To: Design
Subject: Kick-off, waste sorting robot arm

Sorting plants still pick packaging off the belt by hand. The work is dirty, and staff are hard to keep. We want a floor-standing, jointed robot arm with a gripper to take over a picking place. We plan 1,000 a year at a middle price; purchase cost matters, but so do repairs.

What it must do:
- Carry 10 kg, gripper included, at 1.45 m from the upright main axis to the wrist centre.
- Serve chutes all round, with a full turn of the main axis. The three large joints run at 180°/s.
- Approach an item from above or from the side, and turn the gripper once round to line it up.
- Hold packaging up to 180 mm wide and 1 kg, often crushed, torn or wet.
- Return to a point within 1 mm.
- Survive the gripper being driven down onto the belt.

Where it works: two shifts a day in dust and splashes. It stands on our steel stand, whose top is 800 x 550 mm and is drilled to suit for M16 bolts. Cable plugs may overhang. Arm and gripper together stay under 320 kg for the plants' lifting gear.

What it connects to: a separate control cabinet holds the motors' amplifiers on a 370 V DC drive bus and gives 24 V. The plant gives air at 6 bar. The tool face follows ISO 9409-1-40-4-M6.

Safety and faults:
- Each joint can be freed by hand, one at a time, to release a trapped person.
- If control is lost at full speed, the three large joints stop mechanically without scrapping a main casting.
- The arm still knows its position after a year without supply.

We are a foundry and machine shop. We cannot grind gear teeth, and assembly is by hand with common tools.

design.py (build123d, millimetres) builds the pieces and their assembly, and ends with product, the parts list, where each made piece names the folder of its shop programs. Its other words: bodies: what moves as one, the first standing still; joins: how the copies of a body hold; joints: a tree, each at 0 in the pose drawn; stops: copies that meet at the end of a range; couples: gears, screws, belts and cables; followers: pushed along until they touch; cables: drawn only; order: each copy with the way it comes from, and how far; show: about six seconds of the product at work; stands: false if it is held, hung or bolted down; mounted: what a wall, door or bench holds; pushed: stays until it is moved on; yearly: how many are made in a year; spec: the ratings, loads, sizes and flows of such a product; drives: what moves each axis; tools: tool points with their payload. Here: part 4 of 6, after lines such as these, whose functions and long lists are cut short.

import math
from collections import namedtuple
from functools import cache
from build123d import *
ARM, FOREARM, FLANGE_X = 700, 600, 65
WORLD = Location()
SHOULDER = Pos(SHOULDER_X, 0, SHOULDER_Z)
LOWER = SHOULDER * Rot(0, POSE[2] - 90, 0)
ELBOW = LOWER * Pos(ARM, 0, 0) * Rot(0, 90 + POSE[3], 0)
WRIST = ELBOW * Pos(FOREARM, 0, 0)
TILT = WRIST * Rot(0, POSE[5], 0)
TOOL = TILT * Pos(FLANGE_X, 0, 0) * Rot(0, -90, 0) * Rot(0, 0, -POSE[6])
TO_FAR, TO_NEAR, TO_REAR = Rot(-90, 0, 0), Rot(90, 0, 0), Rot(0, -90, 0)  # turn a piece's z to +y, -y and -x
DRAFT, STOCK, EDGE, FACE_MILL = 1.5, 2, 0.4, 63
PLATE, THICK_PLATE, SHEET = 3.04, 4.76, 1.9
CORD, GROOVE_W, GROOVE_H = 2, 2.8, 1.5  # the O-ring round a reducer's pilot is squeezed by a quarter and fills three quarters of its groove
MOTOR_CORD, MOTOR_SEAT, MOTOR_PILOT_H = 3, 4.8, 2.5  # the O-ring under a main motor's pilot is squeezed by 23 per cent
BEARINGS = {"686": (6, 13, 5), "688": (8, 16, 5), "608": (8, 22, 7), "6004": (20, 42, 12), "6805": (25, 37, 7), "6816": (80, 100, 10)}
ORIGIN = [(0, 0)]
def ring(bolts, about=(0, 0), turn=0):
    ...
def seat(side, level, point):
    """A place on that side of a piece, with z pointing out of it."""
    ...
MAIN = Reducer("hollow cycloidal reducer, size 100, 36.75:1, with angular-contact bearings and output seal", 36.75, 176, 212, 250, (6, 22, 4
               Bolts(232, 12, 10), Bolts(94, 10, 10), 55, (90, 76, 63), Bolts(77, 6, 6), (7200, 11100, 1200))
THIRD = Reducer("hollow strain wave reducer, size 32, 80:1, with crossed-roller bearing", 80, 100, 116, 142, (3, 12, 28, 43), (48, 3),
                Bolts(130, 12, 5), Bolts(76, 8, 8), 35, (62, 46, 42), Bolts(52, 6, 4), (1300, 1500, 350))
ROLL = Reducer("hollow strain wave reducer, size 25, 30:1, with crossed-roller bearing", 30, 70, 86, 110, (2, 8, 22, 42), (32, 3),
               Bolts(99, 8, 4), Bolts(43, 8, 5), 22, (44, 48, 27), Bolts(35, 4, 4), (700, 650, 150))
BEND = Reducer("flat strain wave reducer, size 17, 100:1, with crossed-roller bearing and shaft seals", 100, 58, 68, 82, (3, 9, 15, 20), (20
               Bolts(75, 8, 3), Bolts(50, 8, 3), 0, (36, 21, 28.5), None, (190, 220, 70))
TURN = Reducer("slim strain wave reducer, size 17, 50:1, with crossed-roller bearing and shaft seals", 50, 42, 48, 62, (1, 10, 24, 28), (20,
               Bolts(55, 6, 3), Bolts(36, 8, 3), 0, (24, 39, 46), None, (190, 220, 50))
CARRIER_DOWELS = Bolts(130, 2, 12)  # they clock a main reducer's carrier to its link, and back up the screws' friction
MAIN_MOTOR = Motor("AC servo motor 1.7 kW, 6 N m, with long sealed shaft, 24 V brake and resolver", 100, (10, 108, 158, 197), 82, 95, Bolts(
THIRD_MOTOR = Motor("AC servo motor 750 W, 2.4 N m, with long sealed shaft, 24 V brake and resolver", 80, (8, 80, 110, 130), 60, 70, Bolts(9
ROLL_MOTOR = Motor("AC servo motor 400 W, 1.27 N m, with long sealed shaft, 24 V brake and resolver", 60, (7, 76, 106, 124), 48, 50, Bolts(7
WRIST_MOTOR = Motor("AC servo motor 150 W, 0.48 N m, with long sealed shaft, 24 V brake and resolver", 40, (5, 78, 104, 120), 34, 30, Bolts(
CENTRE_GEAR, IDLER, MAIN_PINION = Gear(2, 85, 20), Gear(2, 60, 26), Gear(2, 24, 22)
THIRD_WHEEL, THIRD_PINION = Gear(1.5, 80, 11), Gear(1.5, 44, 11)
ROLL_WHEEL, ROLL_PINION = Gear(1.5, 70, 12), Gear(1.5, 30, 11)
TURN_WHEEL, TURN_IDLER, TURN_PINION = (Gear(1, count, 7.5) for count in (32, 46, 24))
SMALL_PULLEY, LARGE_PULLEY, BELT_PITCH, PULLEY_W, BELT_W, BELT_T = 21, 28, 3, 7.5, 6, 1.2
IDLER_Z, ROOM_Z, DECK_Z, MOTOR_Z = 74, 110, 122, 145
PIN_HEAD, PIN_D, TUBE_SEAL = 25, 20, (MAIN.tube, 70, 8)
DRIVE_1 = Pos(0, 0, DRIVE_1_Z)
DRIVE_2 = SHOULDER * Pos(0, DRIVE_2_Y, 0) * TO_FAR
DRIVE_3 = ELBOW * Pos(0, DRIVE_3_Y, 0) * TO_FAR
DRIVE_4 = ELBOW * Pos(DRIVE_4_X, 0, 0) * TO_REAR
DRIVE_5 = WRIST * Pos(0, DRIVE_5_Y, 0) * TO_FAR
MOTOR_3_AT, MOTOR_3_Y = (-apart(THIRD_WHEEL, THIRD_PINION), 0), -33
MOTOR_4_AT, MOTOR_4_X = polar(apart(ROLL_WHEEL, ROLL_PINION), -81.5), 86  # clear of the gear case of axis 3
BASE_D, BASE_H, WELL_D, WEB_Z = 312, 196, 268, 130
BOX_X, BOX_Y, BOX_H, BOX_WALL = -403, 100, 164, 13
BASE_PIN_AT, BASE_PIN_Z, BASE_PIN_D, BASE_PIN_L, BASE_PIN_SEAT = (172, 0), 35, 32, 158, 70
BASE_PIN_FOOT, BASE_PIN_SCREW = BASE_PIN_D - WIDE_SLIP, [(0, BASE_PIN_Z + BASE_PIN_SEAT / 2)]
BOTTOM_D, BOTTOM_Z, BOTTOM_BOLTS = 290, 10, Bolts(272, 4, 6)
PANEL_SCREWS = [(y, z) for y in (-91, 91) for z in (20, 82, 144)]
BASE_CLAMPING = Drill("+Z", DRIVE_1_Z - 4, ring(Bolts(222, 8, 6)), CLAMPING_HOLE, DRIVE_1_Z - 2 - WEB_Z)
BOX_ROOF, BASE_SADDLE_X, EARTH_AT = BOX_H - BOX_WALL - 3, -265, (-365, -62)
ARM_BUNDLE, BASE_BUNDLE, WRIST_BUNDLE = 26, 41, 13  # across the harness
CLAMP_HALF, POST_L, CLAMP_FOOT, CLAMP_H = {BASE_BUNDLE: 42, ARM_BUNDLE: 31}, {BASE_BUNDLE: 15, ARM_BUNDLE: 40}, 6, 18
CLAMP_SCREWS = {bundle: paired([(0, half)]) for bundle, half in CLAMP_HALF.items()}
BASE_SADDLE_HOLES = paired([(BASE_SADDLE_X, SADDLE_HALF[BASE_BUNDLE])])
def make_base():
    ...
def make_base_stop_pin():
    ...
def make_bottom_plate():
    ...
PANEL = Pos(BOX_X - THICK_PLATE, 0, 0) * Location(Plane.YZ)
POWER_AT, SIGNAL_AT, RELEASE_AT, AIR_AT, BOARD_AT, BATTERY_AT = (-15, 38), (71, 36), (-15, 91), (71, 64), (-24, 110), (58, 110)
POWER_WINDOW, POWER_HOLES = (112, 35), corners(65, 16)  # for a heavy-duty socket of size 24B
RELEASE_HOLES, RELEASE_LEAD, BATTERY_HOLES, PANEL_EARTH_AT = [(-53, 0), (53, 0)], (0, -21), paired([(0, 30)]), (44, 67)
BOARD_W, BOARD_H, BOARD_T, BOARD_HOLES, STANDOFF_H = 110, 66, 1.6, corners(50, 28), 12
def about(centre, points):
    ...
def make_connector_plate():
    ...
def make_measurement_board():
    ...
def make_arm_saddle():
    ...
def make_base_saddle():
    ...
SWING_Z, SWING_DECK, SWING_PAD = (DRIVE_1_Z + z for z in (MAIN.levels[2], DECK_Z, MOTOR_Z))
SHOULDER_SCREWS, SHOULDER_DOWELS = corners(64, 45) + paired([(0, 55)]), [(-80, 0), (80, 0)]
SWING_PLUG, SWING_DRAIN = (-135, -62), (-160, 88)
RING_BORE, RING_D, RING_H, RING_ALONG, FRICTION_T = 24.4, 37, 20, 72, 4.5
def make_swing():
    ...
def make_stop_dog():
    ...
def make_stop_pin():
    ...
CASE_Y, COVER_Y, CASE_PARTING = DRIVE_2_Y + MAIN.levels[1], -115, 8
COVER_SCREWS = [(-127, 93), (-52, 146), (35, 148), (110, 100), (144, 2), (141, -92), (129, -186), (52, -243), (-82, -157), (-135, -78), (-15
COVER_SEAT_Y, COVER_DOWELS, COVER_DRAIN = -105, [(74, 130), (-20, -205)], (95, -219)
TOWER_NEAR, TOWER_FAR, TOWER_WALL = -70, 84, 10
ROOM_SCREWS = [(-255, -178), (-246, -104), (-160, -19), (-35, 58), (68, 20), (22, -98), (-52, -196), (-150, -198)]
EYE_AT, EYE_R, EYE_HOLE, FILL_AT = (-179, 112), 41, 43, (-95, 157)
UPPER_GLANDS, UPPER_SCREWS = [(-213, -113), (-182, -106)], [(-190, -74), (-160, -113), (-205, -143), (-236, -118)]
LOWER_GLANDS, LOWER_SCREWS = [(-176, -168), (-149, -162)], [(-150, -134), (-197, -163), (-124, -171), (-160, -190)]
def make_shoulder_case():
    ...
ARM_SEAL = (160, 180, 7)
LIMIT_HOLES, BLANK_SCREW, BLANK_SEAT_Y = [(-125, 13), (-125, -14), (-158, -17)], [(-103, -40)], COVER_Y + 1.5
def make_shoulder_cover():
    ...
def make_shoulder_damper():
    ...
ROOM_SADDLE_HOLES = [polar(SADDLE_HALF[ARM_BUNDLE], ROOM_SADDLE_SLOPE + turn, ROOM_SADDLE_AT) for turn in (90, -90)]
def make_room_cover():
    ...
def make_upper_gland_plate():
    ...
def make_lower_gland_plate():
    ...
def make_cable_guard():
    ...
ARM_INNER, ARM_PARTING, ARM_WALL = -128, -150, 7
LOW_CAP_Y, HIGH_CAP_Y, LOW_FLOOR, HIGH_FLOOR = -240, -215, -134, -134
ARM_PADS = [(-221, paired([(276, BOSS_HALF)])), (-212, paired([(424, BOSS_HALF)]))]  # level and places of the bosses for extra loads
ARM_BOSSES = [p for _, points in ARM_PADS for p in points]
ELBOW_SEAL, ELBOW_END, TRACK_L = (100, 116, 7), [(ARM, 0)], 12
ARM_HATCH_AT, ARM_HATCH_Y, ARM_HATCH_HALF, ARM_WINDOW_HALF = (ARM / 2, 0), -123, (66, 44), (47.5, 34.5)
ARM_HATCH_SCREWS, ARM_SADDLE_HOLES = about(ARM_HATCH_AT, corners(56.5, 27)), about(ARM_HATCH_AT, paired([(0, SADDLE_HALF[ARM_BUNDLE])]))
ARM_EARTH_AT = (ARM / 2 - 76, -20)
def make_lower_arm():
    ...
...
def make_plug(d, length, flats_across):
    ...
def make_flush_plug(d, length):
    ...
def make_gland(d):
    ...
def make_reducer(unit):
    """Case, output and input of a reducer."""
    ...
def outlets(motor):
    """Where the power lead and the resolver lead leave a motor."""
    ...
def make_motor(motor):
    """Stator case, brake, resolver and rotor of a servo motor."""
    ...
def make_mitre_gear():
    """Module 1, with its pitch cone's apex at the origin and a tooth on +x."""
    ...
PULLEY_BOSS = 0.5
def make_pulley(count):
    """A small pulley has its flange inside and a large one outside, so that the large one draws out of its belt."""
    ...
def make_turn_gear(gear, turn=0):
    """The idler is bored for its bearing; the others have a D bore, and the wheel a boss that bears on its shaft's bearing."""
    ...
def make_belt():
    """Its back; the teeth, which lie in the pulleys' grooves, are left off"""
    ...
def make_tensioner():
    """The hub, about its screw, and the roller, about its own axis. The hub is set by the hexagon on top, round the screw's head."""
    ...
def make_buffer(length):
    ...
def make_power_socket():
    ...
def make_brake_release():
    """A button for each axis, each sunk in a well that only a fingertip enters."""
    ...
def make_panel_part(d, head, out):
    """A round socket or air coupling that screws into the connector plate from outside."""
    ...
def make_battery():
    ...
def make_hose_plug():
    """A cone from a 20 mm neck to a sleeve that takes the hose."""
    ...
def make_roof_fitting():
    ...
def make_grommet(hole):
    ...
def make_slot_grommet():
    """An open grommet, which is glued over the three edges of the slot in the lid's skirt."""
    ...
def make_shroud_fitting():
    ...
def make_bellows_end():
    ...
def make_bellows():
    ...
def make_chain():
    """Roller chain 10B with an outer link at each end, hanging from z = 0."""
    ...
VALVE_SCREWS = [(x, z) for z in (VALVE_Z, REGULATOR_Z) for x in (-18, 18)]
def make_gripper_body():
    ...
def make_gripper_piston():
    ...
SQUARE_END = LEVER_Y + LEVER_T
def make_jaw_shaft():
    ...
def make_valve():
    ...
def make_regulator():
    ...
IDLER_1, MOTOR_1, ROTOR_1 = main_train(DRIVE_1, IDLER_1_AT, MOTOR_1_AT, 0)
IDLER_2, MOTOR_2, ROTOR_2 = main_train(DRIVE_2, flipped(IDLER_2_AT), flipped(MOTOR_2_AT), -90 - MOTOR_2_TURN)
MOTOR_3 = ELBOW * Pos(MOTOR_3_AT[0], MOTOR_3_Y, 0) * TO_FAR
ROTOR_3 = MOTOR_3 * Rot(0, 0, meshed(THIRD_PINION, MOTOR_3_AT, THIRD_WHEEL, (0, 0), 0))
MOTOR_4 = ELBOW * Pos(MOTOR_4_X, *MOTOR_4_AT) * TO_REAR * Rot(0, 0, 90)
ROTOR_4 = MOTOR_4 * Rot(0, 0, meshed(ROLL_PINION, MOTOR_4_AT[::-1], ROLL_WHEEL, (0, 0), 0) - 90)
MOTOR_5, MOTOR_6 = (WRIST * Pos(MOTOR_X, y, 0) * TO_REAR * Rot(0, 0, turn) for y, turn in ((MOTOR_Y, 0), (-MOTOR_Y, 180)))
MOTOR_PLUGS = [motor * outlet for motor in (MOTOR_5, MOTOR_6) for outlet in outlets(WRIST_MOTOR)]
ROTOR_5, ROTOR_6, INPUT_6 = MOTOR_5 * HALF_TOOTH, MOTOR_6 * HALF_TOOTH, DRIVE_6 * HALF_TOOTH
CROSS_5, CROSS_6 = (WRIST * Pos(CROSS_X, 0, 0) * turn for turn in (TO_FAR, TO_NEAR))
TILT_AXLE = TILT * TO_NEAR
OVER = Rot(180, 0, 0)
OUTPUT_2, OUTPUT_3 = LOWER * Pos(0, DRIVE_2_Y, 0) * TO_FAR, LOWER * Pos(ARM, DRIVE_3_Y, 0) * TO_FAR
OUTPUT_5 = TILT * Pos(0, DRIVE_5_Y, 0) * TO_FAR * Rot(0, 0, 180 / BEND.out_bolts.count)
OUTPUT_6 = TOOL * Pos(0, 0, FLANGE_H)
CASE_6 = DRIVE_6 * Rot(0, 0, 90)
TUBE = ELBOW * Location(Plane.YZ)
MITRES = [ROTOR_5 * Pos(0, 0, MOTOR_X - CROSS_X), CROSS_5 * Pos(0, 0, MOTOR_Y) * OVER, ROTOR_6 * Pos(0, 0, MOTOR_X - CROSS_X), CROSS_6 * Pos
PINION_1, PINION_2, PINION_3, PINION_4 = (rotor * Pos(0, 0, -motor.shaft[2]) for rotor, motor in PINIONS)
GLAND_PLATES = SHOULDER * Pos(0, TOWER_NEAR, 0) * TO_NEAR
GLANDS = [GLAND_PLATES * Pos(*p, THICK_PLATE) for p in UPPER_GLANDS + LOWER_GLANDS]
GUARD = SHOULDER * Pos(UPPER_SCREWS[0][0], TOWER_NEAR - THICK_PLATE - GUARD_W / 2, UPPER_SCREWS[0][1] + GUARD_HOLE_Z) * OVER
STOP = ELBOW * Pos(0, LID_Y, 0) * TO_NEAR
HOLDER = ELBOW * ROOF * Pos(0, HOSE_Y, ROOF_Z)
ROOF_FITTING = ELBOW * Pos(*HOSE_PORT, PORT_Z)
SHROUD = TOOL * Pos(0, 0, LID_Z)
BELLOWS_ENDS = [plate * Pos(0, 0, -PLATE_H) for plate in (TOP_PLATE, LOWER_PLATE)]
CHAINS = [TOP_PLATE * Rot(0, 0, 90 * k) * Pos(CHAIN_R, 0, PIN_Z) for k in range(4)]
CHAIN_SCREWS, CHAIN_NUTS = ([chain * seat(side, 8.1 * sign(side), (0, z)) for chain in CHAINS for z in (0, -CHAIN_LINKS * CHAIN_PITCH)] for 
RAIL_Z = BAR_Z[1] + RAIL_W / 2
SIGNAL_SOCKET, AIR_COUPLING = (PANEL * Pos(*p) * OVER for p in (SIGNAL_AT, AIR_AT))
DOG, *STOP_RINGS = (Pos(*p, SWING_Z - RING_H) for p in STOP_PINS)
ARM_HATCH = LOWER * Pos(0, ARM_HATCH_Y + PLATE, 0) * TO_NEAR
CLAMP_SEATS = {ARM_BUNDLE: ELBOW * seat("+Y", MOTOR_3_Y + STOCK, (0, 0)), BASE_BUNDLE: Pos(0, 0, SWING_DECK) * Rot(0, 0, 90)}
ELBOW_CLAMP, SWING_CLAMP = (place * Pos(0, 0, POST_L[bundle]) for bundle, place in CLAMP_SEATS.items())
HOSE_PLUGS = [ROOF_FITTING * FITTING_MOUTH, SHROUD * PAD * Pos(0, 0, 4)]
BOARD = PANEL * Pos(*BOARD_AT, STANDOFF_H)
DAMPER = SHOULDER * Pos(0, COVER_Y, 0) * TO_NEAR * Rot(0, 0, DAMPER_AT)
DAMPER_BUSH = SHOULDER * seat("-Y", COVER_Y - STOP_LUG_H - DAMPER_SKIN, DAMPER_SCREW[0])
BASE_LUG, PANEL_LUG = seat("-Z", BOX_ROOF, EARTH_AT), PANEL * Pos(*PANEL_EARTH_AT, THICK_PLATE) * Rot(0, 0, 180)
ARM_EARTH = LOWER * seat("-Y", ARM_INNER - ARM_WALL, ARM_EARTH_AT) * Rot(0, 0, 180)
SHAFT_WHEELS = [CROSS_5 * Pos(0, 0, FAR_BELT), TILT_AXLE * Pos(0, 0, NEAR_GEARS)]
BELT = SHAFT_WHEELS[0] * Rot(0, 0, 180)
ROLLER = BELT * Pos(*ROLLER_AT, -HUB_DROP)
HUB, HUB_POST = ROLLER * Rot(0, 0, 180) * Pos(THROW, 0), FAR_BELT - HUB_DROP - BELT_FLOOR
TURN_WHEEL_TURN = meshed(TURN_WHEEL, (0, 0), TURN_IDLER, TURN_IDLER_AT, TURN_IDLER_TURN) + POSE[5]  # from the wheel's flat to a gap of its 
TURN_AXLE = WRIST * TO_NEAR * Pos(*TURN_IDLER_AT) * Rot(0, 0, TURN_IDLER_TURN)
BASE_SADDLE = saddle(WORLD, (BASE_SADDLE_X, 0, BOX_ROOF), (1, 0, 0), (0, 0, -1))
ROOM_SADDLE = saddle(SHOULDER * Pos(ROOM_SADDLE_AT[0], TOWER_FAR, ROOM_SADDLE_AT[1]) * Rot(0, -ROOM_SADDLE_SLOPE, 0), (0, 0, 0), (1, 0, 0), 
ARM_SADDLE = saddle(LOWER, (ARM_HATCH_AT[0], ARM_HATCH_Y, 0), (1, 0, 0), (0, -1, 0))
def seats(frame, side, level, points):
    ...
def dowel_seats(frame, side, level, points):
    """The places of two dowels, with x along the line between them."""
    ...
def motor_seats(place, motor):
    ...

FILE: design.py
def on_key(pinion, gear, blank):
    return [pinion * set_screw_place(gear, blank) * Pos(0, 0, -0.2)]


def tube_ends(frame, tube):
    return [frame * Pos(0, 0, tube.inside[0][1]) * OVER, frame * Pos(0, 0, tube.inside[0][2])]


def jaw_seats(sides, points):
    return [[place for side, level in sides for place in seats(jaw, side, level, points)] for jaw in JAWS]


# Screws by their job: standard, size, length, and the places of their heads on each body.
Screws = namedtuple("Screws", "standard size length places")
CAP, BUTTON, GRUB = "ISO4762", "ISO7380", "ISO4026"
JAW_BODIES = ("right jaw", "left jaw")
SCREWS = {
    "Base screw": Screws(CAP, 10, 40, {"base": seats(WORLD, "-Z", WEB_Z, ring(MAIN.out_bolts))}),
    "Base pin screw": Screws(GRUB, 8, 16, {"base": seats(WORLD, "+X", BASE_PIN_AT[0] + BASE_PIN_FOOT / 2 + 16, BASE_PIN_SCREW)}),
    "Bottom plate screw": Screws(CAP, 6, 12, {"base": seats(WORLD, "-Z", BOTTOM_Z - PLATE, ring(BOTTOM_BOLTS))}),
    "Connector plate screw": Screws(CAP, 6, 16, {"base": seats(PANEL, "-Z", 0, PANEL_SCREWS)}),
    "Socket screw": Screws(CAP, 4, 8, {"base": seats(PANEL, "-Z", -4, about(POWER_AT, POWER_HOLES) + about(RELEASE_AT, RELEASE_HOLES))}),
    "Battery screw": Screws(CAP, 3, 6, {"base": seats(PANEL, "+Z", THICK_PLATE + 3, about(BATTERY_AT, BATTERY_HOLES))}),
    "Board screw": Screws(CAP, 3, 6, {"base": seats(BOARD, "+Z", BOARD_T, BOARD_HOLES)}),
    "Base earth screw": Screws(CAP, 6, 25, {"base": seats(WORLD, "+Z", BOX_H, [EARTH_AT])}),
    "Panel earth screw": Screws(CAP, 4, 5, {"base": [PANEL_LUG * Pos(0, 0, LUG_T)]}),
    "Base saddle screw": Screws(BUTTON, 6, 25, {"base": seats(WORLD, "+Z", BOX_H, BASE_SADDLE_HOLES)}),
    "Swing ring screw": Screws(CAP, 10, 40, {"swing": seats(DRIVE_1, "-Z", MAIN.levels[1], ring(MAIN.case_bolts))}),
    "Shoulder screw": Screws(CAP, 10, 25, {"swing": seats(DRIVE_1, "-Z", ROOM_Z, SHOULDER_SCREWS)}),
    "Cover ring screw": Screws(CAP, 10, 40, {"swing": seats(DRIVE_2, "+Z", MAIN.levels[2], ring(MAIN.case_bolts))}),
    "Cover screw": Screws(CAP, 10, 35, {"swing": seats(SHOULDER, "-Y", COVER_SEAT_Y, COVER_SCREWS)}),
    "Damper screw": Screws(BUTTON, 6, 12, {"swing": [DAMPER_BUSH * Pos(0, 0, 1)]}),
    "Blanking screw": Screws(BUTTON, 4, 6, {"swing": seats(SHOULDER, "-Y", BLANK_SEAT_Y, BLANK_SCREW)}),
    "Room cover screw": Screws(CAP, 6, 12, {"swing": seats(SHOULDER, "+Y", TOWER_FAR + PLATE, ROOM_SCREWS + ROOM_SADDLE_HOLES)}),
    "Gland plate screw": Screws(CAP, 5, 12, {"swing": seats(GLAND_PLATES, "+Z", THICK_PLATE, UPPER_SCREWS[1:] + LOWER_SCREWS)}),
    "Guard screw": Screws(CAP, 5, 16, {"swing": seats(GLAND_PLATES, "+Z", THICK_PLATE + SHEET, UPPER_SCREWS[:1])}),
    "Motor 1 screw": Screws(CAP, 8, 25, {"swing": motor_seats(MOTOR_1, MAIN_MOTOR)}),
    "Motor 2 screw": Screws(CAP, 8, 25, {"swing": motor_seats(MOTOR_2, MAIN_MOTOR)}),
    "Centre gear screw": Screws(CAP, 6, 20, {f"input {k}": seats(drive, "+Z", MAIN.hub[1] + CENTRE_WEB, ring(MAIN.hub_bolts)) for k, drive in ((1, DRIVE_1), (2, DRIVE_2))}),
    "Pinion screw": Screws(GRUB, 4, 6, {"rotor 1": on_key(PINION_1, MAIN_PINION, MAIN_PINION_BLANK), "rotor 2": on_key(PINION_2, MAIN_PINION, MAIN_PINION_BLANK),
                                        "rotor 3": on_key(PINION_3, THIRD_PINION, THIRD_PINION_BLANK), "rotor 4": on_key(PINION_4, ROLL_PINION, ROLL_PINION_BLANK)}),
    "Arm screw": Screws(CAP, 10, 45, {"lower arm": seats(LOWER, "-Y", LOW_FLOOR, ring(MAIN.out_bolts))}),
    "Arm saddle screw": Screws(BUTTON, 6, 12, {"lower arm": seats(LOWER, "+Y", ARM_HATCH_Y + PLATE, ARM_SADDLE_HOLES)}),
    "Arm hatch screw": Screws(BUTTON, 6, 12, {"lower arm": seats(LOWER, "+Y", ARM_HATCH_Y + PLATE, ARM_HATCH_SCREWS)}),
    "Arm earth screw": Screws(BUTTON, 6, 16, {"lower arm": seats(LOWER, "+Y", ARM_INNER, [ARM_EARTH_AT])}),
    "Boss screw": Screws(GRUB, 8, 6, {"lower arm": [place for level, points in ARM_PADS for place in seats(LOWER, "-Y", level + 9, points)]}),  # closes the boss's hole
    "Elbow screw": Screws(CAP, 8, 45, {"lower arm": seats(LOWER, "-Y", HIGH_FLOOR, ring(THIRD.out_bolts, (ARM, 0)))}),
    "Elbow ring screw": Screws(CAP, 5, 25, {"elbow": seats(DRIVE_3, "+Z", THIRD.levels[2], ring(THIRD.case_bolts))}),
    "Elbow cover screw": Screws(CAP, 8, 25, {"elbow": seats(ELBOW, "-Y", LID_SEAT_Y, LID_SCREWS)}),
    "Stop screw": Screws(CAP, 8, 16, {"elbow": seats(STOP, "+Z", STOP_SEAT, STOP_SCREWS)}),
    "Elbow wheel screw": Screws(CAP, 4, 12, {"input 3": seats(DRIVE_3, "+Z", THIRD.hub[1] + SMALL_WEB, ring(THIRD.hub_bolts))}),
    "Motor 3 screw": Screws(CAP, 6, 16, {"elbow": motor_seats(MOTOR_3, THIRD_MOTOR)}),
    "Motor 4 screw": Screws(CAP, 5, 16, {"elbow": motor_seats(MOTOR_4, ROLL_MOTOR)}),
    "Clamp screw": Screws(CAP, 4, 25, {"elbow": seats(ELBOW_CLAMP, "+Z", CLAMP_H, CLAMP_SCREWS[ARM_BUNDLE]), "swing": seats(SWING_CLAMP, "+Z", CLAMP_H, CLAMP_SCREWS[BASE_BUNDLE])}),
    "Hood screw": Screws(CAP, 5, 12, {"elbow": seats(ELBOW, "-X", HOOD_SEAT_X - HOOD_WALL, HOOD_SCREWS)}),
    "Holder screw": Screws(BUTTON, 5, 8, {"elbow": seats(HOLDER, "+Z", SHEET, HOLDER_SCREWS)}),

    "Holder bolt": Screws(CAP, 4, 45, {"elbow": seats(HOLDER, "-Y", -HOLDER_W / 2, HOLDER_BOLTS)}),
    "Nose screw": Screws(CAP, 8, 30, {"elbow": seats(ELBOW, "+X", NOSE_X + NOSE_FLANGE - STOCK, NOSE_SCREWS)}),
    "Roll ring screw": Screws(CAP, 4, 20, {"elbow": seats(DRIVE_4, "+Z", ROLL.levels[2], ring(ROLL.case_bolts))}),
    "Roll wheel screw": Screws(CAP, 4, 12, {"input 4": seats(DRIVE_4, "+Z", ROLL.hub[1] + SMALL_WEB, ring(ROLL.hub_bolts))}),
    "Forearm screw": Screws(CAP, 5, 20, {"forearm": seats(TUBE, "+Z", NECK_SEAT, ring(ROLL.out_bolts))}),
    "Wrist screw": Screws(CAP, 5, 20, {"forearm": seats(WRIST, "+X", WRIST_X + 10, WRIST_SCREWS)}),
    "Wrist motor screw": Screws(CAP, 3, 12, {"forearm": motor_seats(MOTOR_5, WRIST_MOTOR) + motor_seats(MOTOR_6, WRIST_MOTOR)}),
    "Bend ring screw": Screws(CAP, 3, 12, {"forearm": seats(DRIVE_5, "+Z", BEND.levels[2], ring(BEND.case_bolts))}),
    "Sleeve screw": Screws(CAP, 3, 8, {"forearm": seats(CROSS_5, "+Z", SLEEVE_TOP, SLEEVE_SCREWS)}),
    "Far tensioner screw": Screws(BUTTON, 3, 25, {"forearm": [HUB * Pos(0, 0, HUB_H)]}),
    "Pulley screw": Screws(BUTTON, 3, 6, {body: [place * Pos(0, 0, PULLEY_W + 1)] for body, place in zip(("cross shaft 5", "tilt shaft"), SHAFT_WHEELS)}),
    "Wrist cover screw": Screws(CAP, 3, 8, {"forearm": seats(WRIST, "-Y", NEAR_FACE - WRIST_COVER_SEAT, ring(NEAR_COVER_BOLTS, turn=COVER_TURN))}),
    "Belt cover screw": Screws(BUTTON, 3, 10, {"forearm": seats(WRIST, "+Y", FAR_FACE + PLATE, FAR_COVER_SCREWS)}),
    "Tilt screw": Screws(CAP, 3, 20, {"tilt": seats(TILT * TO_FAR, "-Z", TILT_SCREW_SEAT, TILT_SCREWS)}),
    "Trunnion screw": Screws(GRUB, 6, 8, {"tilt": seats(TILT * TO_FAR, "-X", -TRUNNION.outside[0][0] / 2 - 8, [TRUNNION_SCREW])}),
    "Turn ring screw": Screws(CAP, 3, 20, {"tilt": seats(CASE_6, "-Z", TURN.levels[1], ring(TURN.case_bolts))}),
    "Flange screw": Screws(CAP, 3, 12, {"tool": seats(TOOL, "-Z", FLANGE_SEAT, ring(TURN.out_bolts))}),
    "Tool screw": Screws(CAP, 6, 16, {"tool": seats(TOP_PLATE, "-Z", BELLOWS_SPIGOT[1] - PLATE_H, ring(TOOL_BOLTS))}),
    "Gripper screw": Screws(CAP, 6, 16, {"tool": seats(LOWER_PLATE, "-Z", BELLOWS_SPIGOT[1] - PLATE_H, ring(TOOL_BOLTS))}),
    "Bellows screw": Screws(BUTTON, 5, 40, {"tool": [plate * place for plate in (TOP_PLATE, LOWER_PLATE) for place in radial_places(PLATE_FLATS / 2, RADIAL_Z)]}),
    "Chain screw": Screws(BUTTON, 5, 20, {"tool": CHAIN_SCREWS}),
    "Shroud screw": Screws(BUTTON, 3, 8, {"tool": [SHROUD * place for place in SHROUD_SCREWS]}),
    "Valve screw": Screws(CAP, 3, 20, {"tool": seats(TOOL, "+Y", BODY_D / 2 + 15, VALVE_SCREWS)}),
    "Pivot screw": Screws(CAP, 5, 12, dict(zip(JAW_BODIES, jaw_seats([("+Y", SQUARE_END + WASHER_T), ("-Y", -SQUARE_END - WASHER_T)], ORIGIN)))),
    "Lever screw": Screws(CAP, 5, 16, dict(zip(JAW_BODIES, jaw_seats([("+Y", SQUARE_END), ("-Y", -SQUARE_END)], LEVER_SCREWS)))),
    "Rail screw": Screws(CAP, 4, 30, dict(zip(JAW_BODIES, jaw_seats([("-Z", RAIL_SEAT_Z)], RAIL_SCREWS)))),
}


def heads(name):
    return [place for places in SCREWS[name].places.values() for place in places]


def screws(name):
    return [place * make_screw(*SCREWS[name][:3]) for place in heads(name)]


TINE_WASHERS = [place for jaw in JAWS for place in seats(jaw, "-X", RAIL_X - RAIL_W / 2, [(y, RAIL_Z) for y in TINE_Y])]
TINE_NUTS = [place * Pos(0, 0, WASHER_T) for place in TINE_WASHERS]
TINE_SLOT_NUTS = [place * Pos(0, 0, -RAIL_LIP) * OVER * Rot(0, 0, 90) for place in TINE_WASHERS]
SLOT_NUTS = [place for places in jaw_seats([("+Z", BAR_Z[1] + RAIL_LIP)], RAIL_SCREWS) for place in places]
FINGERS = [jaw * Pos(0, y, FINGER_Z) for jaw in JAWS for y in FINGER_Y]
FINGERTIPS = [finger * Pos(FINGER_KNEE, 0, 0) * Rot(0, 90 + FINGER_BEND, 0) * Pos(0, 0, FINGER_L) for finger in FINGERS]
PIVOT_WASHERS = [place for places in jaw_seats([("+Y", SQUARE_END), ("-Y", -SQUARE_END)], ORIGIN) for place in places]
IDLER_BEARINGS = [idler * Pos(0, 0, IDLER_Z + z) for idler in (IDLER_1, IDLER_2) for z in (0, 14)]
INNER_BEARINGS = [shaft * Pos(0, 0, INNER_BEARING) for shaft in (CROSS_5, CROSS_6)] + [TURN_AXLE * Pos(0, 0, -TURN_BEARING_Y)]
OUTER_BEARINGS = [shaft * Pos(0, 0, SLEEVE_END - 7) for shaft in (CROSS_5, CROSS_6)]
AXLE_BEARINGS = [TILT_AXLE * Pos(0, 0, z) for z in (16, 37.5)]
NOSE_BEARING, SUPPORT_BEARING = TUBE * Pos(0, 0, NOSE_BEARING_X), TILT_AXLE * Pos(0, 0, -SUPPORT_Y)
END_CAPS = [LOWER * seat("-Y", LOW_CAP_Y, (0, 0)), LOWER * seat("-Y", HIGH_CAP_Y, (ARM, 0)), ELBOW * seat("+Y", HATCH_Y, MOTOR_3_AT)]
OIL_PLUGS = [Pos(*SWING_PLUG, SWING_DECK), SHOULDER * seat("-Y", CASE_Y, FILL_AT)]
MOTOR_O_RING = MAIN_MOTOR.pilot - 2 * MOTOR_CORD - 1
OIL_DRAINS = [seat("-Z", SWING_Z, SWING_DRAIN), SHOULDER * seat("-Y", COVER_SEAT_Y, COVER_DRAIN)]
ELBOW_PLUGS = seats(ELBOW, "-Y", LID_SEAT_Y, LID_PLUGS) + seats(ELBOW, "+Y", GEARBOX_HALF - STOCK, ROLL_FILL)
BUNGS = seats(WORLD, "+Z", BASE_CLAMPING.level, BASE_CLAMPING.points) + seats(LOWER, "+Y", ARM_INNER, ARM_BOSSES) + seats(ELBOW, "+Y", ELBOW_HALF, CLAMP_SCREWS[ARM_BUNDLE])
BUNGS += seats(WRIST, "-Y", NEAR_FLOOR + 1, TILT_KEYHOLES)
# A dowelled joint has a round dowel and a diamond one, which is relieved along the line between them.
# A main reducer's carrier is centred by its spigot, so both its dowels are diamonds
DOWEL_D, DOWEL_L = 8, 16
DOWEL_PAIRS = [dowel_seats(WORLD, "+Z", SWING_DECK + 0.5, SHOULDER_DOWELS), dowel_seats(SHOULDER, "-Y", CASE_Y, COVER_DOWELS),
               dowel_seats(ELBOW, "-Y", GEAR_CASE_Y, LID_DOWELS), dowel_seats(ELBOW, "+X", NOSE_X, NOSE_DOWELS)]
MAIN_O_RINGS = [DRIVE_1 * Pos(0, 0, MAIN.levels[2] + GROOVE_H / 2), DRIVE_2 * Pos(0, 0, MAIN.levels[1] - GROOVE_H / 2)]

if __name__ == "__main__":
    main_case, main_output, main_input = make_reducer(MAIN)
    third_case, third_output, third_input = make_reducer(THIRD)
    roll_case, roll_output, roll_input = make_reducer(ROLL)
    bend_case, bend_output, bend_input = make_reducer(BEND)
    turn_case, turn_output, turn_input = make_reducer(TURN)
    main_motor, main_brake, main_resolver, main_rotor = make_motor(MAIN_MOTOR)
    third_motor, third_brake, third_resolver, third_rotor = make_motor(THIRD_MOTOR)
    roll_motor, roll_brake, roll_resolver, roll_rotor = make_motor(ROLL_MOTOR)
    wrist_motor, wrist_brake, wrist_resolver, wrist_rotor = make_motor(WRIST_MOTOR)
    rings = {name: make_bearing(name) for name in BEARINGS}
    hub, roller = make_tensioner()

    def at(places, piece):
        return [place * piece for place in places]

    assembly = Compound(children=[
        WORLD * make_base(),  # Base-1
        Pos(*BASE_PIN_AT, BASE_PIN_Z) * make_base_stop_pin(),  # Base stop pin-1
        Pos(0, 0, BOTTOM_Z - PLATE) * make_bottom_plate(),  # Bottom plate-1
        PANEL * make_connector_plate(),  # Connector plate-1
        PANEL * Pos(*POWER_AT) * make_power_socket(),  # Power socket-1
        SIGNAL_SOCKET * make_panel_part(20, 24, 22),  # Signal socket-1
        PANEL * Pos(*RELEASE_AT) * make_brake_release(),  # Brake release buttons-1
        AIR_COUPLING * make_panel_part(12, 15, 18),  # Air coupling-1
        *at(seats(PANEL, "+Z", 0, about(BOARD_AT, BOARD_HOLES)), make_ring(3, 4.2, STANDOFF_H)),  # Standoff
        BOARD * make_measurement_board(),  # Measurement board-1
        PANEL * Pos(*BATTERY_AT, THICK_PLATE) * make_battery(),  # Battery-1
        *at(BUNGS, make_bung()),  # Bung
        BASE_SADDLE * make_base_saddle(),  # Base saddle-1
        BASE_LUG * make_earth_lug(6),  # Base earth lug-1
        ARM_EARTH * make_earth_lug(6),  # Arm earth lug-1
        *at([lug * Pos(0, 0, LUG_T) for lug in (BASE_LUG, ARM_EARTH)], make_nut(6, 10, 5.2)),  # Earth nut
        PANEL_LUG * make_earth_lug(4),  # Panel earth lug-1
        WORLD * make_swing(),  # Swing-1
        DOG * make_stop_dog(),  # Stop dog-1
        *at([DOG, *STOP_RINGS], make_stop_pin()),  # Stop pin
        *at(STOP_RINGS, make_ring(RING_BORE, RING_D, RING_H)),  # Buffer ring
        DOG * Pos(0, 0, RING_H - FRICTION_T) * make_ring(RING_BORE, RING_D, FRICTION_T),  # Friction washer-1
        SHOULDER * make_shoulder_case(),  # Shoulder case-1
        SHOULDER * make_shoulder_cover(),  # Shoulder cover-1
        DAMPER * make_shoulder_damper(),  # Shoulder damper-1
        DAMPER_BUSH * make_damper_bush(),  # Damper bush-1
        *at([ROOM_SADDLE, ARM_SADDLE], make_arm_saddle()),  # Arm saddle
        SHOULDER * Pos(0, TOWER_FAR + PLATE, 0) * TO_NEAR * make_room_cover(),  # Cable room cover-1
        GLAND_PLATES * make_upper_gland_plate(),  # Upper gland plate-1
        GLAND_PLATES * make_lower_gland_plate(),  # Lower gland plate-1
        *at(GLANDS[::2], make_gland(16)),  # Power gland
        *at(GLANDS[1::2], make_gland(12)),  # Signal gland
        GUARD * make_cable_guard(),  # Cable guard-1
        *at([first * Pos(0, 0, -DOWEL_L / 2) for first, _ in DOWEL_PAIRS], make_dowel(DOWEL_D, DOWEL_L)),  # Dowel
        *at([second for _, second in DOWEL_PAIRS], make_diamond_dowel(DOWEL_D, DOWEL_L)),  # Diamond dowel
        *at([place for drive in (DRIVE_1, OUTPUT_2) for place in dowel_seats(drive, "+Z", 0, ring(CARRIER_DOWELS))], make_diamond_dowel(CARRIER_DOWELS.size, 2 * CARRIER_DOWELS.size)),  # Carrier dowel
        *at(OIL_PLUGS, make_plug(14, 11, 17)),  # Oil plug
        *at(OIL_DRAINS, make_flush_plug(12, 12)),  # Oil drain plug
        *at(ELBOW_PLUGS, make_flush_plug(12, 12)),  # Elbow oil plug
        *at(MAIN_O_RINGS, make_o_ring(MAIN.pilot, CORD)),  # Main O-ring
        *at([motor * Pos(0, 0, -(MOTOR_SEAT + MOTOR_PILOT_H) / 2) for motor in (MOTOR_1, MOTOR_2)], make_o_ring(MOTOR_O_RING, MOTOR_CORD)),  # Motor O-ring
        *at([DRIVE_1, DRIVE_2], main_case),  # Main reducer case
        *at([DRIVE_1, OUTPUT_2], main_output),  # Main reducer carrier
        *at([DRIVE_1, DRIVE_2], main_input),  # Main reducer input
        *at([DRIVE_1, OUTPUT_2], make_main_cable_tube()),  # Main cable tube
        *at(tube_ends(DRIVE_1, MAIN_TUBE) + tube_ends(OUTPUT_2, MAIN_TUBE), make_tube_liner(MAIN_TUBE, BASE_BUNDLE)),  # Main tube liner
        SWING_CLAMP * make_cable_clamp(BASE_BUNDLE),  # Swing clamp-1
        *at(seats(CLAMP_SEATS[BASE_BUNDLE], "+Z", 0, CLAMP_SCREWS[BASE_BUNDLE]), make_clamp_post(BASE_BUNDLE)),  # Swing clamp post
        *at([drive * Pos(0, 0, DECK_Z - TUBE_SEAL[2]) for drive in (DRIVE_1, DRIVE_2)], make_seal(*TUBE_SEAL)),  # Main tube seal
        *at([drive * Pos(0, 0, MAIN.hub[1]) for drive in (DRIVE_1, DRIVE_2)], make_centre_gear()),  # Centre gear
        *at([idler * Pos(0, 0, IDLER_Z) for idler in (IDLER_1, IDLER_2)], make_idler()),  # Idler
        *at(IDLER_BEARINGS, rings["6004"][0]),  # Idler bearing inner
        *at(IDLER_BEARINGS, rings["6004"][1]),  # Idler bearing outer
        *at([idler * Pos(0, 0, IDLER_Z + BEARINGS["6004"][2]) for idler in (IDLER_1, IDLER_2)], make_ring(PIN_D + 0.2, 26, 2)),  # Idler ring
        IDLER_1 * make_short_idler_pin(),  # Short idler pin-1
        IDLER_1 * make_short_spacer(),  # Short spacer-1
        IDLER_2 * make_long_idler_pin(),  # Long idler pin-1
        IDLER_2 * make_long_spacer(),  # Long spacer-1
        *at([MOTOR_1, MOTOR_2], main_motor),  # Main motor
        *at([MOTOR_1, MOTOR_2], main_brake),  # Main brake
        *at([MOTOR_1, MOTOR_2], main_resolver),  # Main resolver
        *at([ROTOR_1, ROTOR_2], main_rotor),  # Main rotor
        *at([PINION_1, PINION_2], make_main_pinion()),  # Main pinion
        SHOULDER * seat("-Y", COVER_Y + ARM_SEAL[2], (0, 0)) * make_seal(*ARM_SEAL),  # Shoulder seal-1
        LOWER * make_lower_arm(),  # Lower arm-1
        ARM_HATCH * make_arm_hatch(),  # Arm hatch-1
        OUTPUT_2 * Pos(0, 0, -TRACK_L) * make_wear_sleeve(ARM_SEAL[0], TRACK_L - 0.5),  # Shoulder wear sleeve-1
        OUTPUT_3 * Pos(0, 0, -TRACK_L) * make_wear_sleeve(ELBOW_SEAL[0], TRACK_L - 0.5),  # Elbow wear sleeve-1
        *at(END_CAPS, make_end_cap()),  # End cap
        ELBOW * make_elbow_housing(),  # Elbow housing-1
        ELBOW * make_elbow_cover(),  # Elbow cover-1
        ELBOW * make_elbow_hood(),  # Elbow hood-1
        ELBOW * make_hood_gasket(),  # Hood gasket-1
        ELBOW * seat("-Y", LID_Y + ELBOW_SEAL[2], (0, 0)) * make_seal(*ELBOW_SEAL),  # Elbow seal-1
        STOP * make_stop_block(),  # Stop block-1
        *at([STOP * place for place in BUFFER_AT], make_buffer(BUFFER_L)),  # Buffer
        ELBOW * DRAIN * Pos(0, 0, -DRAIN_STOCK) * make_plug(12, 10, 17),  # Drain plug-1
        DRIVE_3 * Pos(0, 0, THIRD.levels[1] - GROOVE_H / 2) * make_o_ring(THIRD.pilot, CORD),  # Elbow O-ring-1
        DRIVE_3 * third_case,  # Elbow reducer case-1
        OUTPUT_3 * third_output,  # Elbow reducer output-1
        DRIVE_3 * third_input,  # Elbow wave generator-1
        OUTPUT_3 * make_elbow_cable_tube(),  # Elbow cable tube-1
        *at(tube_ends(OUTPUT_3, THIRD_TUBE), make_tube_liner(THIRD_TUBE, ARM_BUNDLE)),  # Elbow tube liner
        ELBOW_CLAMP * make_cable_clamp(ARM_BUNDLE),  # Harness clamp-1
        *at(seats(CLAMP_SEATS[ARM_BUNDLE], "+Z", 0, CLAMP_SCREWS[ARM_BUNDLE]), make_clamp_post(ARM_BUNDLE)),  # Clamp post
        ELBOW * seat("+Y", MOTOR_3_Y - 10, (0, 0)) * make_seal(*THIRD_SEAL),  # Elbow tube seal-1
        DRIVE_3 * Pos(0, 0, THIRD.hub[1]) * make_elbow_wheel(),  # Elbow wheel-1
        MOTOR_3 * third_motor,  # Elbow motor-1
        MOTOR_3 * third_brake,  # Elbow brake-1
        MOTOR_3 * third_resolver,  # Elbow resolver-1
        ROTOR_3 * third_rotor,  # Elbow rotor-1
        PINION_3 * make_elbow_pinion(),  # Elbow pinion-1
        HOLDER * make_hose_holder(),  # Hose holder-1
        *at(seats(HOLDER, "+Y", HOLDER_W / 2, HOLDER_BOLTS), make_lock_nut()),  # Holder nut
        *at(seats(HOLDER, "+Y", SHEET - HOLDER_W / 2, HOLDER_BOLTS), make_ring(4.3, 6.5, HOLDER_W - 2 * SHEET)),  # Holder sleeve
        ROOF_FITTING * make_roof_fitting(),  # Roof fitting-1

        *at(HOSE_PLUGS, make_hose_plug()),  # Hose plug
        ELBOW * make_nose(),  # Nose-1
        DRIVE_4 * Pos(0, 0, ROLL.levels[1] - GROOVE_H / 2) * make_o_ring(ROLL.pilot, CORD),  # Roll O-ring-1
        DRIVE_4 * roll_case,  # Roll reducer case-1
        DRIVE_4 * roll_output,  # Roll reducer output-1
        DRIVE_4 * roll_input,  # Roll wave generator-1
        DRIVE_4 * make_roll_cable_tube(),  # Roll cable tube-1
        *at(tube_ends(DRIVE_4, ROLL_TUBE), make_tube_liner(ROLL_TUBE, WRIST_BUNDLE)),  # Roll tube liner
        ELBOW * seat("-X", MOTOR_4_X + 10, (0, 0)) * make_seal(*ROLL_SEAL),  # Roll tube seal-1
        DRIVE_4 * Pos(0, 0, ROLL.hub[1]) * make_roll_wheel(),  # Roll wheel-1
        MOTOR_4 * roll_motor,  # Roll motor-1
        MOTOR_4 * roll_brake,  # Roll brake-1
        MOTOR_4 * roll_resolver,  # Roll resolver-1
        ROTOR_4 * roll_rotor,  # Roll rotor-1
        PINION_4 * make_roll_pinion(),  # Roll pinion-1
        NOSE_BEARING * rings["6816"][0],  # Nose bearing inner-1
        NOSE_BEARING * rings["6816"][1],  # Nose bearing outer-1
        TUBE * Pos(0, 0, NOSE_END - NOSE_SEAL[2]) * make_seal(*NOSE_SEAL),  # Nose seal-1
        TUBE * make_forearm_tube(),  # Forearm tube-1
        TUBE * Pos(0, 0, FILM_START) * make_ring(NECK_BORE - 0.6, NECK_BORE - 0.1, FILM_END - FILM_START),  # Coil film-1
        TUBE * Pos(0, 0, TUBE_SHOULDER - NOSE_TRACK_L) * make_wear_sleeve(TUBE_SEATS[1][0], NOSE_TRACK_L),  # Nose wear sleeve-1
        WRIST * make_wrist_fork(),  # Wrist fork-1
        WRIST * FORK_PLUG * make_flush_plug(8, 7),  # Wrist plug-1
        WRIST * seat("+Y", SUPPORT_Y, (0, 0)) * make_seal(*WRIST_SEAL),  # Wrist seal-1
        *at([WRIST * place for place in WRIST_BUFFER_AT], make_buffer(WRIST_BUFFER_L)),  # Wrist buffer
        WRIST * Pos(0, NEAR_FACE, 0) * TO_NEAR * make_wrist_cover(),  # Wrist cover-1
        WRIST * Pos(0, FAR_FACE, 0) * TO_FAR * make_belt_cover(),  # Belt cover-1
        *at([MOTOR_5, MOTOR_6], wrist_motor),  # Wrist motor
        *at([MOTOR_5, MOTOR_6], wrist_brake),  # Wrist brake
        *at([MOTOR_5, MOTOR_6], wrist_resolver),  # Wrist resolver
        *at([ROTOR_5, ROTOR_6], wrist_rotor),  # Wrist rotor
        *at(MOTOR_PLUGS, make_motor_plug()),  # Motor plug
        *at(MITRES, make_mitre_gear()),  # Mitre gear
        CROSS_5 * make_gear_sleeve(),  # Gear sleeve-1
        CROSS_5 * Pos(0, 0, sum(SLEEVE_GROOVE[1:]) / 2) * make_o_ring(*SLEEVE_O_RING),  # Sleeve O-ring-1
        *at([shaft * Pos(0, 0, GEAR_BACK - 0.5) for shaft in (CROSS_5, CROSS_6)], make_ring(6.1, 8.5, 0.5)),  # Mesh shim
        CROSS_5 * make_long_cross_shaft(),  # Long cross shaft-1
        CROSS_6 * make_short_cross_shaft(),  # Short cross shaft-1
        *at(INNER_BEARINGS, rings["686"][0]),  # Small bearing inner
        *at(INNER_BEARINGS, rings["686"][1]),  # Small bearing outer
        *at(OUTER_BEARINGS, rings["608"][0]),  # Cross bearing inner
        *at(OUTER_BEARINGS, rings["608"][1]),  # Cross bearing outer
        DRIVE_5 * Pos(0, 0, BEND.hub[1]) * make_pulley(SMALL_PULLEY),  # Small pulley-1
        SHAFT_WHEELS[0] * make_pulley(LARGE_PULLEY),  # Large pulley-1
        CROSS_5 * Pos(0, 0, SLEEVE_END) * make_ring(8.1, 10.4, FAR_BELT - PULLEY_BOSS - SLEEVE_END),  # Pulley spacer-1
        *at([place * Pos(0, 0, PULLEY_W) for place in SHAFT_WHEELS], make_ring(3.2, 12, 1)),  # Pulley washer
        BELT * make_belt(),  # Belt-1
        HUB * hub,  # Tensioner hub-1
        ROLLER * roller,  # Tensioner roller-1
        HUB * Pos(0, 0, -HUB_POST) * make_ring(3.2, 8, HUB_POST),  # Tensioner post-1
        CROSS_6 * Pos(0, 0, NEAR_GEARS) * make_turn_gear(TURN_PINION),  # Wrist pinion-1
        TURN_AXLE * Pos(0, 0, NEAR_GEARS) * make_turn_gear(TURN_IDLER),  # Wrist idler-1
        SHAFT_WHEELS[1] * make_turn_gear(TURN_WHEEL, TURN_WHEEL_TURN),  # Wrist wheel-1
        TURN_AXLE * make_wrist_idler_pin(),  # Wrist idler pin-1
        TURN_AXLE * Pos(0, 0, -TURN_SPACER_Y) * make_ring(TURN_PIN_D + 0.1, 7.6, TURN_SPACER_Y - TURN_BEARING_Y),  # Wrist idler spacer-1
        DRIVE_5 * bend_case,  # Bend reducer case-1
        OUTPUT_5 * bend_output,  # Bend reducer output-1
        DRIVE_5 * bend_input,  # Bend wave generator-1
        TILT * TO_FAR * make_tilt_housing(),  # Tilt housing-1
        TILT_AXLE * make_trunnion(),  # Trunnion-1
        SUPPORT_BEARING * rings["6805"][0],  # Support bearing inner-1
        SUPPORT_BEARING * rings["6805"][1],  # Support bearing outer-1
        TILT_AXLE * make_tilt_shaft(),  # Tilt shaft-1
        *at(AXLE_BEARINGS, rings["688"][0]),  # Tilt bearing inner
        *at(AXLE_BEARINGS, rings["688"][1]),  # Tilt bearing outer
        CASE_6 * turn_case,  # Turn reducer case-1
        OUTPUT_6 * turn_output,  # Turn reducer output-1
        INPUT_6 * turn_input,  # Turn wave generator-1
        TOOL * make_tool_flange(),  # Tool flange-1
        TOOL * Pos(*TOOL_DOWEL[0], -4.5) * make_dowel(6, 10),  # Tool dowel-1
        *at([TOP_PLATE, LOWER_PLATE], make_bellows_plate()),  # Bellows plate
        *at(BELLOWS_ENDS, make_bellows_end()),  # Bellows end
        TOP_PLATE * Pos(0, 0, -PLATE_H - BELLOWS_H / 2) * make_bellows(),  # Bellows-1
        *at(CHAINS, make_chain()),  # Chain
        *at(CHAIN_NUTS, make_nut(5, 8, 2.7)),  # Chain nut
        SHROUD * make_shroud_lid(),  # Shroud lid-1
        SHROUD * TUBE_WAY.place * make_grommet(TUBE_WAY.d),  # Small grommet-1
        SHROUD * Rot(0, 0, PAD_ANGLE) * make_slot_grommet(),  # Large grommet-1
        SHROUD * make_shroud(),  # Shroud-1
        SHROUD * PAD * make_shroud_fitting(),  # Shroud fitting-1
        SHROUD * PAD * Pos(0, 0, -SHROUD_WALL) * OVER * make_nut(20, 24, 4),  # Fitting nut-1
        TOOL * make_gripper_body(),  # Gripper body-1
        TOOL * make_gripper_piston(),  # Gripper piston-1
        TOOL * make_valve(),  # Valve-1
        TOOL * make_regulator(),  # Regulator-1
        *at(JAWS, make_jaw_shaft()),  # Jaw shaft
        *at([jaw * Pos(0, y, 0) * TO_NEAR for jaw in JAWS for y in (SQUARE_END, -LEVER_Y)], make_jaw_lever()),  # Jaw lever
        *at(PIVOT_WASHERS, make_ring(5.3, 15, WASHER_T)),  # Pivot washer
        *at(JAWS, make_jaw_bar()),  # Jaw bar
        *at(JAWS, make_jaw_rail()),  # Jaw rail
        *at([jaw * seat("-Z", BAR_Z[0], (sum(BAR_X) / 2, 0)) for jaw in JAWS], make_jaw_pad()),  # Jaw pad
        *at(FINGERS, make_finger()),  # Finger
        *at(FINGERTIPS, make_finger_sleeve()),  # Finger sleeve
        *at([jaw * Pos(*p, BAR_Z[0]) for jaw in JAWS for p in FINGER_PINS], make_ring(FINGER_PIN[0] - 1.2, FINGER_PIN[0], FINGER_PIN[1])),  # Finger pin
        *at([jaw * Pos(0, y, RAIL_Z) for jaw in JAWS for y in TINE_Y], make_tine()),  # Tine
        *at(SLOT_NUTS, make_slot_nut(4)),  # Slot nut
        *at(TINE_SLOT_NUTS, make_slot_nut(TINE_D)),  # Tine slot nut
        *at(TINE_WASHERS, make_ring(5.3, 15, WASHER_T)),  # Tine washer
        *at(TINE_NUTS, make_nut(5, 8, 2.7)),  # Tine nut
        *screws("Base screw"),  # Base screw
        *screws("Base pin screw"),  # Base pin screw
        *screws("Bottom plate screw"),  # Bottom plate screw
        *screws("Connector plate screw"),  # Connector plate screw
        *screws("Socket screw"),  # Socket screw
        *screws("Battery screw"),  # Battery screw
        *screws("Board screw"),  # Board screw
        *screws("Base earth screw"),  # Base earth screw
        *screws("Panel earth screw"),  # Panel earth screw
        *screws("Base saddle screw"),  # Base saddle screw
        *screws("Swing ring screw"),  # Swing ring screw
        *screws("Shoulder screw"),  # Shoulder screw
        *screws("Cover ring screw"),  # Cover ring screw
        *screws("Cover screw"),  # Cover screw
        *screws("Damper screw"),  # Damper screw
        *screws("Blanking screw"),  # Blanking screw
        *screws("Room cover screw"),  # Room cover screw
        *screws("Gland plate screw"),  # Gland plate screw
        *screws("Guard screw"),  # Guard screw
        *screws("Motor 1 screw"),  # Motor 1 screw
        *screws("Motor 2 screw"),  # Motor 2 screw
        *screws("Centre gear screw"),  # Centre gear screw
        *screws("Pinion screw"),  # Pinion screw
        *screws("Arm screw"),  # Arm screw
        *screws("Arm saddle screw"),  # Arm saddle screw
        *screws("Arm hatch screw"),  # Arm hatch screw
        *screws("Arm earth screw"),  # Arm earth screw
        *screws("Boss screw"),  # Boss screw
        *screws("Elbow screw"),  # Elbow screw
        *screws("Elbow ring screw"),  # Elbow ring screw
        *screws("Elbow cover screw"),  # Elbow cover screw
        *screws("Stop screw"),  # Stop screw
        *screws("Elbow wheel screw"),  # Elbow wheel screw
        *screws("Motor 3 screw"),  # Motor 3 screw
        *screws("Motor 4 screw"),  # Motor 4 screw
        *screws("Clamp screw"),  # Clamp screw
        *screws("Hood screw"),  # Hood screw
        *screws("Holder screw"),  # Holder screw
        *screws("Holder bolt"),  # Holder bolt
        *screws("Nose screw"),  # Nose screw
        *screws("Roll ring screw"),  # Roll ring screw
        *screws("Roll wheel screw"),  # Roll wheel screw
        *screws("Forearm screw"),  # Forearm screw
        *screws("Wrist screw"),  # Wrist screw
        *screws("Wrist motor screw"),  # Wrist motor screw
        *screws("Bend ring screw"),  # Bend ring screw
        *screws("Sleeve screw"),  # Sleeve screw
        *screws("Far tensioner screw"),  # Far tensioner screw
        *screws("Pulley screw"),  # Pulley screw
        *screws("Wrist cover screw"),  # Wrist cover screw
        *screws("Belt cover screw"),  # Belt cover screw
        *screws("Tilt screw"),  # Tilt screw
        *screws("Trunnion screw"),  # Trunnion screw
        *screws("Turn ring screw"),  # Turn ring screw
        *screws("Flange screw"),  # Flange screw
        *screws("Tool screw"),  # Tool screw
        *screws("Gripper screw"),  # Gripper screw
        *screws("Bellows screw"),  # Bellows screw
        *screws("Chain screw"),  # Chain screw
        *screws("Shroud screw"),  # Shroud screw
        *screws("Valve screw"),  # Valve screw
        *screws("Pivot screw"),  # Pivot screw
        *screws("Lever screw"),  # Lever screw
        *screws("Rail screw"),  # Rail screw
    ])


# ================================================================ the product
PAINT, IRON, DUCTILE, CAST_ALU, ALU = "#d6d4ca paint", "cast iron", "ductile iron", "aluminium A356", "aluminium 6061-T6"
DAMPER_COLOUR = "#c9c49a plastic"
MADE = {
    (IRON, PAINT): ["Base", "Swing", "Shoulder case", "Shoulder cover"],
    (DUCTILE, PAINT): ["Lower arm"],
    (CAST_ALU, PAINT): ["Elbow housing", "Elbow cover", "Nose", "Forearm tube", "Wrist fork", "Wrist cover"],
    (ALU, PAINT): ["Tilt housing"],
    ("mild steel S235", PAINT): ["Bottom plate", "Connector plate", "Cable room cover", "Upper gland plate", "Lower gland plate", "Stop block", "Arm hatch"],
    ("structural steel S355", "zinc steel"): ["Stop dog"],
    ("steel DC01", PAINT): ["Cable guard"],
    ("steel DC01", "black paint"): ["Hose holder"],
    ("aluminium 5052-H32", PAINT): ["Belt cover"],
    ("aluminium 5052-H32", "aluminium"): ["Shroud lid", "Base saddle", "Arm saddle"],
    ("ABS", "#d6d4ca plastic"): ["Elbow hood"],
    ("ABS", "black plastic"): ["Shroud"],
    ("TPU", DAMPER_COLOUR): ["Shoulder damper"],
    ("steel C45", "steel"): ["Short idler pin", "Long idler pin", "Short spacer", "Long spacer", "Main cable tube", "Elbow cable tube", "Roll cable tube",
                             "Long cross shaft", "Short cross shaft", "Tilt shaft", "Trunnion", "Stop pin", "Wrist idler pin"],
    ("steel C45", "blackened steel"): ["Tool flange"],
    ("mild steel S235", "blackened steel"): ["Jaw lever"],
    (ALU, "aluminium"): ["Gear sleeve", "Bellows plate", "Jaw bar"],
    ("aluminium 6063-T6", "aluminium"): ["Jaw rail"],
    ("stainless steel 304", "stainless steel"): ["Finger"],
    ("stainless steel 420", "stainless steel"): ["Tine"],
    ("FR4", "green plastic"): ["Measurement board"],
    ("alloy steel 42CrMo4", "blackened steel"): ["Base stop pin"],
}


def bought(name, material, finish, grams, *listed):
    return {"bought": name, "material": material, "finish": finish, "grams": grams, **({"threads": list(listed)} if listed else {})}


def reducer_pieces(unit, names):
    size = unit.out_bolts.size
    listed = [[], threads(unit.out_bolts, 0, 2 * size + 1), threads(unit.hub_bolts, unit.hub[1], unit.hub[1] - 2 * unit.hub_bolts.size) if unit.tube else []]
    return {name: bought(unit.name, "steel", "steel", grams, *some) for name, grams, some in zip(names, unit.grams, listed)}


def motor_pieces(motor, name, finish):
    return {f"{name} {part}": bought(motor.name, "steel", "steel" if part == "rotor" else finish, grams) for part, grams in zip(("motor", "brake", "resolver", "rotor"), motor.grams)}


def screwed_in(d, length):
    return thread(d, (0, 0, 0), (0, 0, -length), male=True)


def seal(sizes, grams):
    return bought("radial shaft seal {} x {} x {}".format(*sizes), "rubber NBR", "black rubber", grams)


def strain_wave(name):
    return [f"{name} reducer case", f"{name} reducer output", f"{name} wave generator"]


def bearing_pieces(name, size, *grams):
    """With the grams of its rings, it is one with contact seals."""
    sealed_rings = [bought("ball bearing {}-2RS, {} x {} x {}".format(size, *BEARINGS[size]), "steel", "steel", some) for some in grams]
    return dict(zip((f"{name} inner", f"{name} outer"), sealed_rings or [{"bought": f"BEARING {size}"} for _ in range(2)]))


def ground_gear(gear, bore, grams, *listed):
    return bought(f"spur gear, module {gear.module}, {gear.teeth} teeth, case hardened, flanks ground to grade 5, {bore}", "case-hardening steel 16MnCr5", "steel", grams, *listed)


def ground_pinion(gear, blank, grams):
    place, (hub_d, *_), (bore, *_) = set_screw_place(gear, blank), blank.outside[1], blank.inside[0]
    return ground_gear(gear, f"{bore} mm bore with keyway and set screw hole", grams, thread(4, place.position, (place * Pos(0, 0, (bore - hub_d) / 2 + 2.5)).position))


def wear_sleeve(d, grams):
    return bought(f"hardened and ground shaft wear sleeve for {d} mm, {WEAR_WALL} wall", "stainless steel", "stainless steel", grams)


BELLOWS, GRIPPER = "single-convolution air bellows 130 mm with end plates, 0.5 bar", "angular gripper: double-acting pneumatic cylinder, 40 mm bore, with rack and two pinions"
O_RINGS = [("Main O-ring", MAIN.pilot, CORD), ("Elbow O-ring", THIRD.pilot, CORD), ("Roll O-ring", ROLL.pilot, CORD), ("Motor O-ring", MOTOR_O_RING, MOTOR_CORD), ("Sleeve O-ring", *SLEEVE_O_RING)]
TENSIONER = "eccentric belt tension roller 13 x 6.5, 1.5 mm throw, with ball bearing"
PIECES = {name: {"folder": name.lower().replace(" ", "_"), "material": material, "finish": finish} for (material, finish), names in MADE.items() for name in names}
PIECES |= reducer_pieces(MAIN, ["Main reducer case", "Main reducer carrier", "Main reducer input"])
for unit, name in ((THIRD, "Elbow"), (ROLL, "Roll"), (BEND, "Bend"), (TURN, "Turn")):
    PIECES |= reducer_pieces(unit, strain_wave(name))
for motor, name, finish in ((MAIN_MOTOR, "Main", PAINT), (THIRD_MOTOR, "Elbow", "black paint"), (ROLL_MOTOR, "Roll", "black paint"), (WRIST_MOTOR, "Wrist", "black paint")):
    PIECES |= motor_pieces(motor, name, finish)
for part, outlet in zip(("brake", "resolver"), outlets(WRIST_MOTOR)):
    PIECES[f"Wrist {part}"]["threads"] = [thread(SOCKET_D, outlet.position, (outlet * Pos(0, 0, SOCKET_L)).position, male=True) | {"pitch": 1}]
for bearing in (("Idler bearing", "6004"), ("Small bearing", "686"), ("Cross bearing", "608", 4, 8), ("Tilt bearing", "688", 1.5, 2.5), ("Support bearing", "6805", 8, 14)):
    PIECES |= bearing_pieces(*bearing)
PIECES |= {name: {"bought": f"{some.standard} M{some.size}x{some.length}"} for name, some in SCREWS.items()}
PIECES["Tine"]["threads"] = [thread(TINE_D, (TINE_START, 0, 0), (TINE_START + TINE_THREAD, 0, 0), male=True)]
for name in ("Cover screw", "Elbow cover screw", "Stop screw", "Wrist cover screw", "Wrist screw", "Nose screw", "Motor 1 screw", "Motor 2 screw", "Gland plate screw", "Guard screw"):
    PIECES[name]["finish"] = PAINT
PIECES |= {
    "Nose bearing inner": bought("thin ball bearing 6816, 80 x 100 x 10", "steel", "steel", 55),
    "Nose bearing outer": bought("thin ball bearing 6816, 80 x 100 x 10", "steel", "steel", 95),
    "Main tube seal": seal(TUBE_SEAL, 14), "Shoulder seal": seal(ARM_SEAL, 55), "Elbow seal": seal(ELBOW_SEAL, 28),
    "Elbow tube seal": seal(THIRD_SEAL, 6), "Roll tube seal": seal(ROLL_SEAL, 4), "Nose seal": seal(NOSE_SEAL, 32), "Wrist seal": seal(WRIST_SEAL, 2),
    "Shoulder wear sleeve": wear_sleeve(ARM_SEAL[0], 13), "Elbow wear sleeve": wear_sleeve(ELBOW_SEAL[0], 8), "Nose wear sleeve": wear_sleeve(NOSE_SEAL[0], 5),
    "End cap": bought("sealing end cap VK 120 x 12, rubber-coated steel", "rubber NBR", PAINT, 130),
    "Oil plug": bought("oil plug M14 x 1.5 with bonded seal", "steel", PAINT, 26, screwed_in(14, 11)),
    "Drain plug": bought("oil plug M12 x 1.5 with bonded seal", "steel", PAINT, 20, screwed_in(12, 10)),
    **{name: bought("oil plug DIN 908 M12 x 1.5 with bonded seal", "steel", PAINT, 16, screwed_in(12, 12)) for name in ("Oil drain plug", "Elbow oil plug")},
    **{name: {"bought": f"ORING {bore}x{cord}", "material": "rubber NBR"} for name, bore, cord in O_RINGS},
    "Bung": bought("ribbed bung for a 6.8 mm hole", "rubber NBR", "black rubber", 0.5),
